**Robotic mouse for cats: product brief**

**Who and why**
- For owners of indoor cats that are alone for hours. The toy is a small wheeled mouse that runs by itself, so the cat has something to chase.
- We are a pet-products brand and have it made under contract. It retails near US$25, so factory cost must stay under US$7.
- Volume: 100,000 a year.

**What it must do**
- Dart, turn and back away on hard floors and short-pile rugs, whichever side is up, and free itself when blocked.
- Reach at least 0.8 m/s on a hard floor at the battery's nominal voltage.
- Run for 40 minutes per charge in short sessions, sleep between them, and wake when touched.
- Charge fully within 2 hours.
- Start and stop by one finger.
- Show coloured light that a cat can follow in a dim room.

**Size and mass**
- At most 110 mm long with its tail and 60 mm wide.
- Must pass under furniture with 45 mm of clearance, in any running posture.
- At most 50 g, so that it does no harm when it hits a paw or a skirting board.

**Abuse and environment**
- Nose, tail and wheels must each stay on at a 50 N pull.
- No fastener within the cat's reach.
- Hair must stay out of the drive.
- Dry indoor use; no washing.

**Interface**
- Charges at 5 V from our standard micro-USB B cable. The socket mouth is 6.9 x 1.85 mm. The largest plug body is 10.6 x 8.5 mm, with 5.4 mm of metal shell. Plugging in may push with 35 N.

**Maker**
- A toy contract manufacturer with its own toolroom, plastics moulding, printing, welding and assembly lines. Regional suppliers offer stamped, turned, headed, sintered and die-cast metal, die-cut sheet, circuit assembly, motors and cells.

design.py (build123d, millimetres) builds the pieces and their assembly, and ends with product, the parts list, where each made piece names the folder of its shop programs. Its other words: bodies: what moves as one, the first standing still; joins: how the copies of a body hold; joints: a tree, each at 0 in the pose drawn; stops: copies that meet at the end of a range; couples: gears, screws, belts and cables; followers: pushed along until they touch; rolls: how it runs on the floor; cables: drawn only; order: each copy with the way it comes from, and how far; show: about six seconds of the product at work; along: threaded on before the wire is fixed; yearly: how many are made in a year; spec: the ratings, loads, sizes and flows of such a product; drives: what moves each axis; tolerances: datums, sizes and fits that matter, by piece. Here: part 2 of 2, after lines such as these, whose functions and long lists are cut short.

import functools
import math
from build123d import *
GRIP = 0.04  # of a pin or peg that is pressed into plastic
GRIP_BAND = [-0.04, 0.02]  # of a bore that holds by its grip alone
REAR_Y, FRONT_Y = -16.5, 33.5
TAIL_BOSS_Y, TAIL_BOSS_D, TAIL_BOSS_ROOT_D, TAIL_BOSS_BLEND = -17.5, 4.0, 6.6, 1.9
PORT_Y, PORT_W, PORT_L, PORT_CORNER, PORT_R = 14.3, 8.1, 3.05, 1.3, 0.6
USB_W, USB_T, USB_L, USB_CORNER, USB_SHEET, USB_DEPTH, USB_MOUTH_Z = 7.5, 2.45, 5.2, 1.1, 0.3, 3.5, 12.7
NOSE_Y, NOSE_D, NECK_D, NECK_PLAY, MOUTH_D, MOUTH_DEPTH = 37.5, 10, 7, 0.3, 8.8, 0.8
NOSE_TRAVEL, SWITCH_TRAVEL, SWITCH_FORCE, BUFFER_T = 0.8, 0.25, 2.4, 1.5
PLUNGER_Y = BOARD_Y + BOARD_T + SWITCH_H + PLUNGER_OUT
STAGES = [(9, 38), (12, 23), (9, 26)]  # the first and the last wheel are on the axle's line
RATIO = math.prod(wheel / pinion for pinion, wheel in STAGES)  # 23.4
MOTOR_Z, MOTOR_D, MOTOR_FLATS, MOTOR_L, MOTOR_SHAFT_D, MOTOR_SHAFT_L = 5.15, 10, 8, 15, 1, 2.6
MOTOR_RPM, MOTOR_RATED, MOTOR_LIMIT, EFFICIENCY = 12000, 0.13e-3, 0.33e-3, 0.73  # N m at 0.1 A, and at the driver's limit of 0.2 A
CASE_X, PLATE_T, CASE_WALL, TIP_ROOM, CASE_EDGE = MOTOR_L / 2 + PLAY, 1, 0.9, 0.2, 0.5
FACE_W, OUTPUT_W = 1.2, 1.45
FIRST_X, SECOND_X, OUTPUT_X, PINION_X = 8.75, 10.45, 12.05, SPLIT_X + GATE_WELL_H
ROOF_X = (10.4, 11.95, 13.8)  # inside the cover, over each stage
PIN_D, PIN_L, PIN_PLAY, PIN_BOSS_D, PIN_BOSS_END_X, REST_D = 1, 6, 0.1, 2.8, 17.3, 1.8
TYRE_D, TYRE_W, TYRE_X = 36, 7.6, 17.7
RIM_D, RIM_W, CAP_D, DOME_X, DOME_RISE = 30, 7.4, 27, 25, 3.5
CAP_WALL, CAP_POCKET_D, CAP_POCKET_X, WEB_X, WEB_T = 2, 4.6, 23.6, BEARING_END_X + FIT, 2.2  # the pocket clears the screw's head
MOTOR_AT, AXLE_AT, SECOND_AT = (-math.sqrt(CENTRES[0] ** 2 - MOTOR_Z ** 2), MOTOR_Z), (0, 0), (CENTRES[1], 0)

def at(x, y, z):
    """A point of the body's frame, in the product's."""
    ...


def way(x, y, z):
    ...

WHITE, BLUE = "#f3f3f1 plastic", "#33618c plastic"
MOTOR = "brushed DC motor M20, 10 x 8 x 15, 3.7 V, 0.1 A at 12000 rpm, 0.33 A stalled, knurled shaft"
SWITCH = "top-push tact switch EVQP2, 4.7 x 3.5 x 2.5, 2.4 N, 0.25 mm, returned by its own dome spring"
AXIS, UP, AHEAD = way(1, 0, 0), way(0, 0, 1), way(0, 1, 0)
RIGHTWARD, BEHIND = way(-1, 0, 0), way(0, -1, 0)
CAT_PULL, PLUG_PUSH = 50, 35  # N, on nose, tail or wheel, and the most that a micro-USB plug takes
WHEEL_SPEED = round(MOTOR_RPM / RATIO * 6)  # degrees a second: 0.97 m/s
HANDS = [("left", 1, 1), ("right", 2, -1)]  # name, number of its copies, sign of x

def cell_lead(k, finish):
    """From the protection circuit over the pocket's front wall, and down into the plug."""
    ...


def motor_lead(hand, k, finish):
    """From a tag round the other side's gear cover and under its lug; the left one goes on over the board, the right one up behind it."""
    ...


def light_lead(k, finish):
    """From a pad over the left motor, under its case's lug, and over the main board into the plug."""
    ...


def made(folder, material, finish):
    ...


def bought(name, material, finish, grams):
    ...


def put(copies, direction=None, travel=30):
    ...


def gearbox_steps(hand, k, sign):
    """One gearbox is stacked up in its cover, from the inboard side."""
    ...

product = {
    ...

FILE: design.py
    "pieces": {
        "Back shell": made("back_shell", "ABS", WHITE),
        "Belly shell": made("belly_shell", "ABS", WHITE),
        "Nose": made("nose", "ABS", BLUE),
        "Nose buffer": made("nose_buffer", "rubber NBR", "black rubber"),
        "Tail": made("tail", "TPU", "clear"),
        "Counterweight": made("counterweight", "cold-heading steel C10C", "zinc steel"),
        "Cell pad": made("cell_pad", "foam", "black foam"),
        "Main board": made("main_board", "FR4", "green"),
        "Light board": made("light_board", "FR4", "green"),
        "Gear case": made("gear_case", "acetal (POM)", "dark grey plastic"),
        "Gear cover": made("gear_cover", "PA6", "#e6dfc6 plastic"),
        "Pinion": made("pinion", "PA6", "#e6dfc6 plastic"),
        "First gear": made("first_gear", "acetal (POM)", "white plastic"),
        "Second gear": made("second_gear", "PA6", "#e6dfc6 plastic"),
        "Output gear": made("output_gear", "acetal (POM)", "white plastic"),
        "Rim": made("rim", "ABS", WHITE),
        "Hub cap": made("hub_cap", "ABS", WHITE),
        "Tyre": made("tyre", "TPU", BLUE),
        "Motor": bought(MOTOR, "steel", "zinc steel", 4),
        "Motor shaft": bought(MOTOR, "steel", "steel", 0.1),
        "Cell": bought("lithium polymer cell 651420, 3.7 V 135 mAh, 5 C, 22 long with protection circuit and NTC thermistor", "aluminium", "aluminium", 3.5),
        "USB socket": bought("micro-USB B socket, right-angle, reverse type, no flange, four through-hole legs, 5 V 1.8 A", "steel", "nickel", 0.25) | {"inside": "black plastic"},
        "Switch": bought(SWITCH, "steel", "nickel", 0.06),
        "Switch plunger": bought(SWITCH, "PA6", "black plastic", 0.01),
        **{f"{lead} socket": bought(f"JST SUR socket SM0{ways}B-SURS, side entry, {ways} ways, 0.5 A", "PA6", "white plastic", 0.04) for lead, ways in (("Motor", 2), ("Cell", 3), ("Light", 4))},
        **{f"{lead} plug": bought(f"JST SUR plug 0{ways}SUR-32S, {ways} ways, 0.5 A", "PA6", "#e6dfc6 plastic", 0.03) for lead, ways in (("Motor", 2), ("Cell", 3), ("Light", 4))},
        "Axle pin": bought("needle roller DIN 5402 1.5 x 6.8, hardened and ground", "steel", "steel", 0.09),
        "Gear pin": {"bought": "ISO2338 1x6"},
        "Screw": {"bought": "TAPPING 1.4x4"},
        "Wheel screw": {"bought": "TAPPING 2x6"},
    },
    "tolerances": {"Gear cover": {"features": [{"at": [*SECOND_AT, ROOF_X[2] + 1], "d": PIN_D - GRIP, "size": GRIP_BAND}]},
                   "Pinion": {"features": [{"at": [0, 0, FACE_W / 2], "d": MOTOR_SHAFT_D - GRIP, "size": GRIP_BAND}]}},
    "bodies": {
        "body": ["Back shell-1", "Belly shell-1"],
        **{f"{hand} {body}": [f"{piece}-{k}" for piece in pieces] for hand, k, _ in HANDS for body, pieces in (
            ("wheel", ("Output gear", "Axle pin", "Rim", "Wheel screw", "Tyre", "Hub cap")),
            ("second gear", ("Second gear",)), ("first gear", ("First gear",)), ("rotor", ("Motor shaft", "Pinion")))},
        "nose": ["Nose-1", "Nose buffer-1"],
        "plunger": ["Switch plunger-1"],
    },
    "joins": [
        # The shells are cemented shut for good, the cell is not to be changed. The cement ends at the front pegs, short of the nose's guide.
        ["Belly shell-1", "Back shell-1", "glue"], ["Counterweight-1", "Back shell-1", "glue"],
        ["Light board-1", "Counterweight-1", "glue"], ["Nose buffer-1", "Nose-1", "glue"], ["Cell pad-1", "Cell-1", "glue"],
        *[[part, "Main board-1", "solder"] for part in ("USB socket-1", "Switch-1", "Cell socket-1", "Light socket-1", "Motor socket-1", "Motor socket-2")],
        # The plugs hold by their maker's friction latches
        *[[f"{lead} plug-{k}", f"{lead} socket-{k}", "press"] for lead, k in (("Cell", 1), ("Light", 1), ("Motor", 1), ("Motor", 2))],
        # These fits only locate: the cases are shut in between the shoulders, and the motors between the cases with their flats on the pocket's wall.
        ["Gear case-2", "Gear case-1", "press"], *[[f"Motor-{k}", f"Gear case-{k}", "press"] for k in (1, 2)],
        # The pinion is pressed on a knurl, which is drawn plain
        *[[f"{inner}-{k}", f"{outer}-{k}", "press"] for k in (1, 2) for inner, outer in (("Pinion", "Motor shaft"), ("Gear pin", "Gear cover"), ("Axle pin", "Output gear"), ("Gear case", "Gear cover"))],
        # A tyre is drawn with its free bore, 2 % under the rim.
        *[join for k in (1, 2) for join in ([f"Tyre-{k}", f"Rim-{k}", "press"], [f"Hub cap-{k}", f"Rim-{k}", "glue"])],
    ],
    "joints": [
        *[{"name": f"{hand} {body}", "type": "hinge", "on": "body", "moves": f"{hand} {body}", "at": at(sign * x, y, sign * z), "axis": AXIS} for hand, _, sign in HANDS
          for body, x, (y, z) in (("wheel", ROOF_X[2], AXLE_AT), ("second gear", SECOND_X, SECOND_AT), ("first gear", FIRST_X, AXLE_AT), ("rotor", CASE_X, MOTOR_AT))],
        {"name": "nose", "type": "slide", "on": "body", "moves": "nose", "at": at(0, FRONT_Y, 0), "axis": BEHIND, "range": [0, NOSE_TRAVEL]},
        {"name": "switch", "type": "slide", "on": "body", "moves": "plunger", "at": at(0, PLUNGER_Y, 0), "axis": BEHIND, "range": [0, SWITCH_TRAVEL]},
    ],
    "stops": [{"joint": "nose", "at": 0, "between": ["Nose-1", "Back shell-1"]}, {"joint": "nose", "at": NOSE_TRAVEL, "between": ["Nose-1", "Belly shell-1"]}],
    "couples": [{"follows": f"{hand} {fast}", "drive": f"{hand} {slow}", "ratio": -wheel / pinion, "between": [f"{small}-{k}", f"{large}-{k}"]} for hand, k, _ in HANDS
                for fast, slow, small, large, (pinion, wheel) in (("second gear", "wheel", "Second gear", "Output gear", STAGES[2]),
                                                                  ("first gear", "second gear", "First gear", "Second gear", STAGES[1]),
                                                                  ("rotor", "first gear", "Pinion", "First gear", STAGES[0]))],
    "followers": [{"joint": "switch", "between": ["Switch plunger-1", "Nose buffer-1"], "toward": -1}],
    "drives": [{"joint": f"{hand} wheel", "by": [f"Motor-{k}", f"Motor shaft-{k}"], "rated": round(MOTOR_RATED * RATIO * EFFICIENCY, 4),
                "peak": round(MOTOR_LIMIT * RATIO * EFFICIENCY, 4), "speed": WHEEL_SPEED} for hand, k, _ in HANDS],
    "rolls": {"along": [0, 1, 0], "wheels": [[f"{hand} wheel", f"Tyre-{k}"] for hand, k, _ in HANDS]},
    # Control: it steers by the difference of its wheels. Starts, stops and reversals are ramped over 0.6 s, which keeps the reaction at 1.3 mN m,
    # so that the tail holds the body and the tyres keep their grip. The accelerometer U4 wakes it at a touch, tells which side is up
    # (belly up, both motors run the other way), and tells a knock or a start without acceleration, on which it backs off and turns.
    # No dash lasts over 2 s before a turn or a reversal, which frees it where the tyres only slip.
    # While the plug is in, the tail light is dark for 50 ms each second: it hangs on the charger U2, which ends a charge only under 13 mA.
    # Rails: VBUS, 5 V 0.14 A, from the USB socket to the charger U2; VBAT, 3.7 V, 0.2 A running and 0.43 A at most, from the protected cell
    # through the resettable fuse F1; 2.8 V, 5 mA, from the regulator U5 for the controller U1 and the accelerometer.
    # Cell: plus, minus and thermistor on three AWG 32 leads (0.53 A) to a SUR plug (0.5 A); the charger reads the thermistor.
    # Motors: each on a bridge of the driver U3, two AWG 32 leads and a SUR plug. Whatever the controller does, U3 holds each to 0.2 A
    # (0.45 W when jammed), and shuts off on a short or when hot.
    # Tail light: VBAT and three cathodes, 8 to 13 mA each, from U1 on four leads and a SUR plug.
    # On the board itself: the nose's switch, which stops the drive when held; the cell's level; the plug's presence, which bars the drive.
    # No lead crosses a joint.
    "cables": [*[cell_lead(k, finish) for k, finish in enumerate(("yellow plastic", "black plastic", "red plastic"))],
               *[motor_lead(sign, k, finish) for _, _, sign in HANDS for k, finish in enumerate(("red plastic", "blue plastic"))],
               *[light_lead(k, finish) for k, finish in enumerate(("white plastic", "red plastic", "green plastic", "blue plastic"))]],
    "order": [
        *[group for side in HANDS for group in gearbox_steps(*side)],
        {"group": "drive", "steps": [put(["@left gearbox"]), put(["@right gearbox"], RIGHTWARD, 20)]},
        {"group": "tail", "steps": [put(["Tail-1"]), put(["Counterweight-1"], AHEAD, 8), put(["Light board-1"], AHEAD, 5)]},
        {"group": "nose", "steps": [put(["Nose-1"]), put(["Nose buffer-1"], BEHIND, 5)]},
        {"group": "cell", "steps": [put(["Cell-1"]), put(["Cell pad-1"], BEHIND, 5)]},
        {"group": "switch", "steps": [put(["Switch-1", "Switch plunger-1"])]},
        {"group": "board", "steps": [put(["Main board-1"]), put(["@switch"], AHEAD, 5), put(["USB socket-1", "Motor socket-1", "Light socket-1"], AHEAD, 5),
                                     put(["Motor socket-2", "Cell socket-1"], BEHIND, 5)]},
        put(["Back shell-1"]), put(["@tail"], UP), put(["@drive"], UP), put(["@nose"], UP), put(["@board"], UP),
        put(["Motor plug-1", "Motor plug-2", "Light plug-1"], UP), put(["@cell"], UP), put(["Cell plug-1"], UP), put(["Belly shell-1"], UP),
        *[put([copy], way(sign, 0, 0), 15) for hand, k, sign in HANDS for copy in (f"@{hand} wheel", f"Wheel screw-{k}", f"Hub cap-{k}")],
    ],
    "show": [{"move": {"nose": NOSE_TRAVEL}, "seconds": 0.5}, {"light": True, "seconds": 0.3}, {"move": {"nose": 0}, "seconds": 0.3},
             {"move": {"roll": 150}, "seconds": 1.5}, {"move": {"roll": 60}, "seconds": 1}, {"move": {"roll": 180}, "seconds": 1}, {"move": {"roll": 0}, "seconds": 1.5}],
    "spec": {"size": [2 * DOME_X, None, TYRE_D], "grams": 45, "volts": 3.7, "run_hours": 0.67,
             "work": [{"drive": "nose", "by": "finger", "out": "switch", "travel": SWITCH_TRAVEL, "newtons": SWITCH_FORCE}],
             "loads": [*[{"on": copy, "newtons": CAT_PULL, "way": direction, "at": place} for copy, direction, place in (
                 ("Nose-1", AHEAD, at(0, NOSE_Y, 0)), ("Tail-1", BEHIND, at(0, TAIL_BOSS_Y, 0)), ("Rim-1", AXIS, at(WEB_X, 0, 0)), ("Rim-2", RIGHTWARD, at(-WEB_X, 0, 0)))],
                 {"on": "USB socket-1", "newtons": PLUG_PUSH, "way": way(0, 0, -1), "at": at(0, PORT_Y, USB_MOUTH_Z)}]},
}
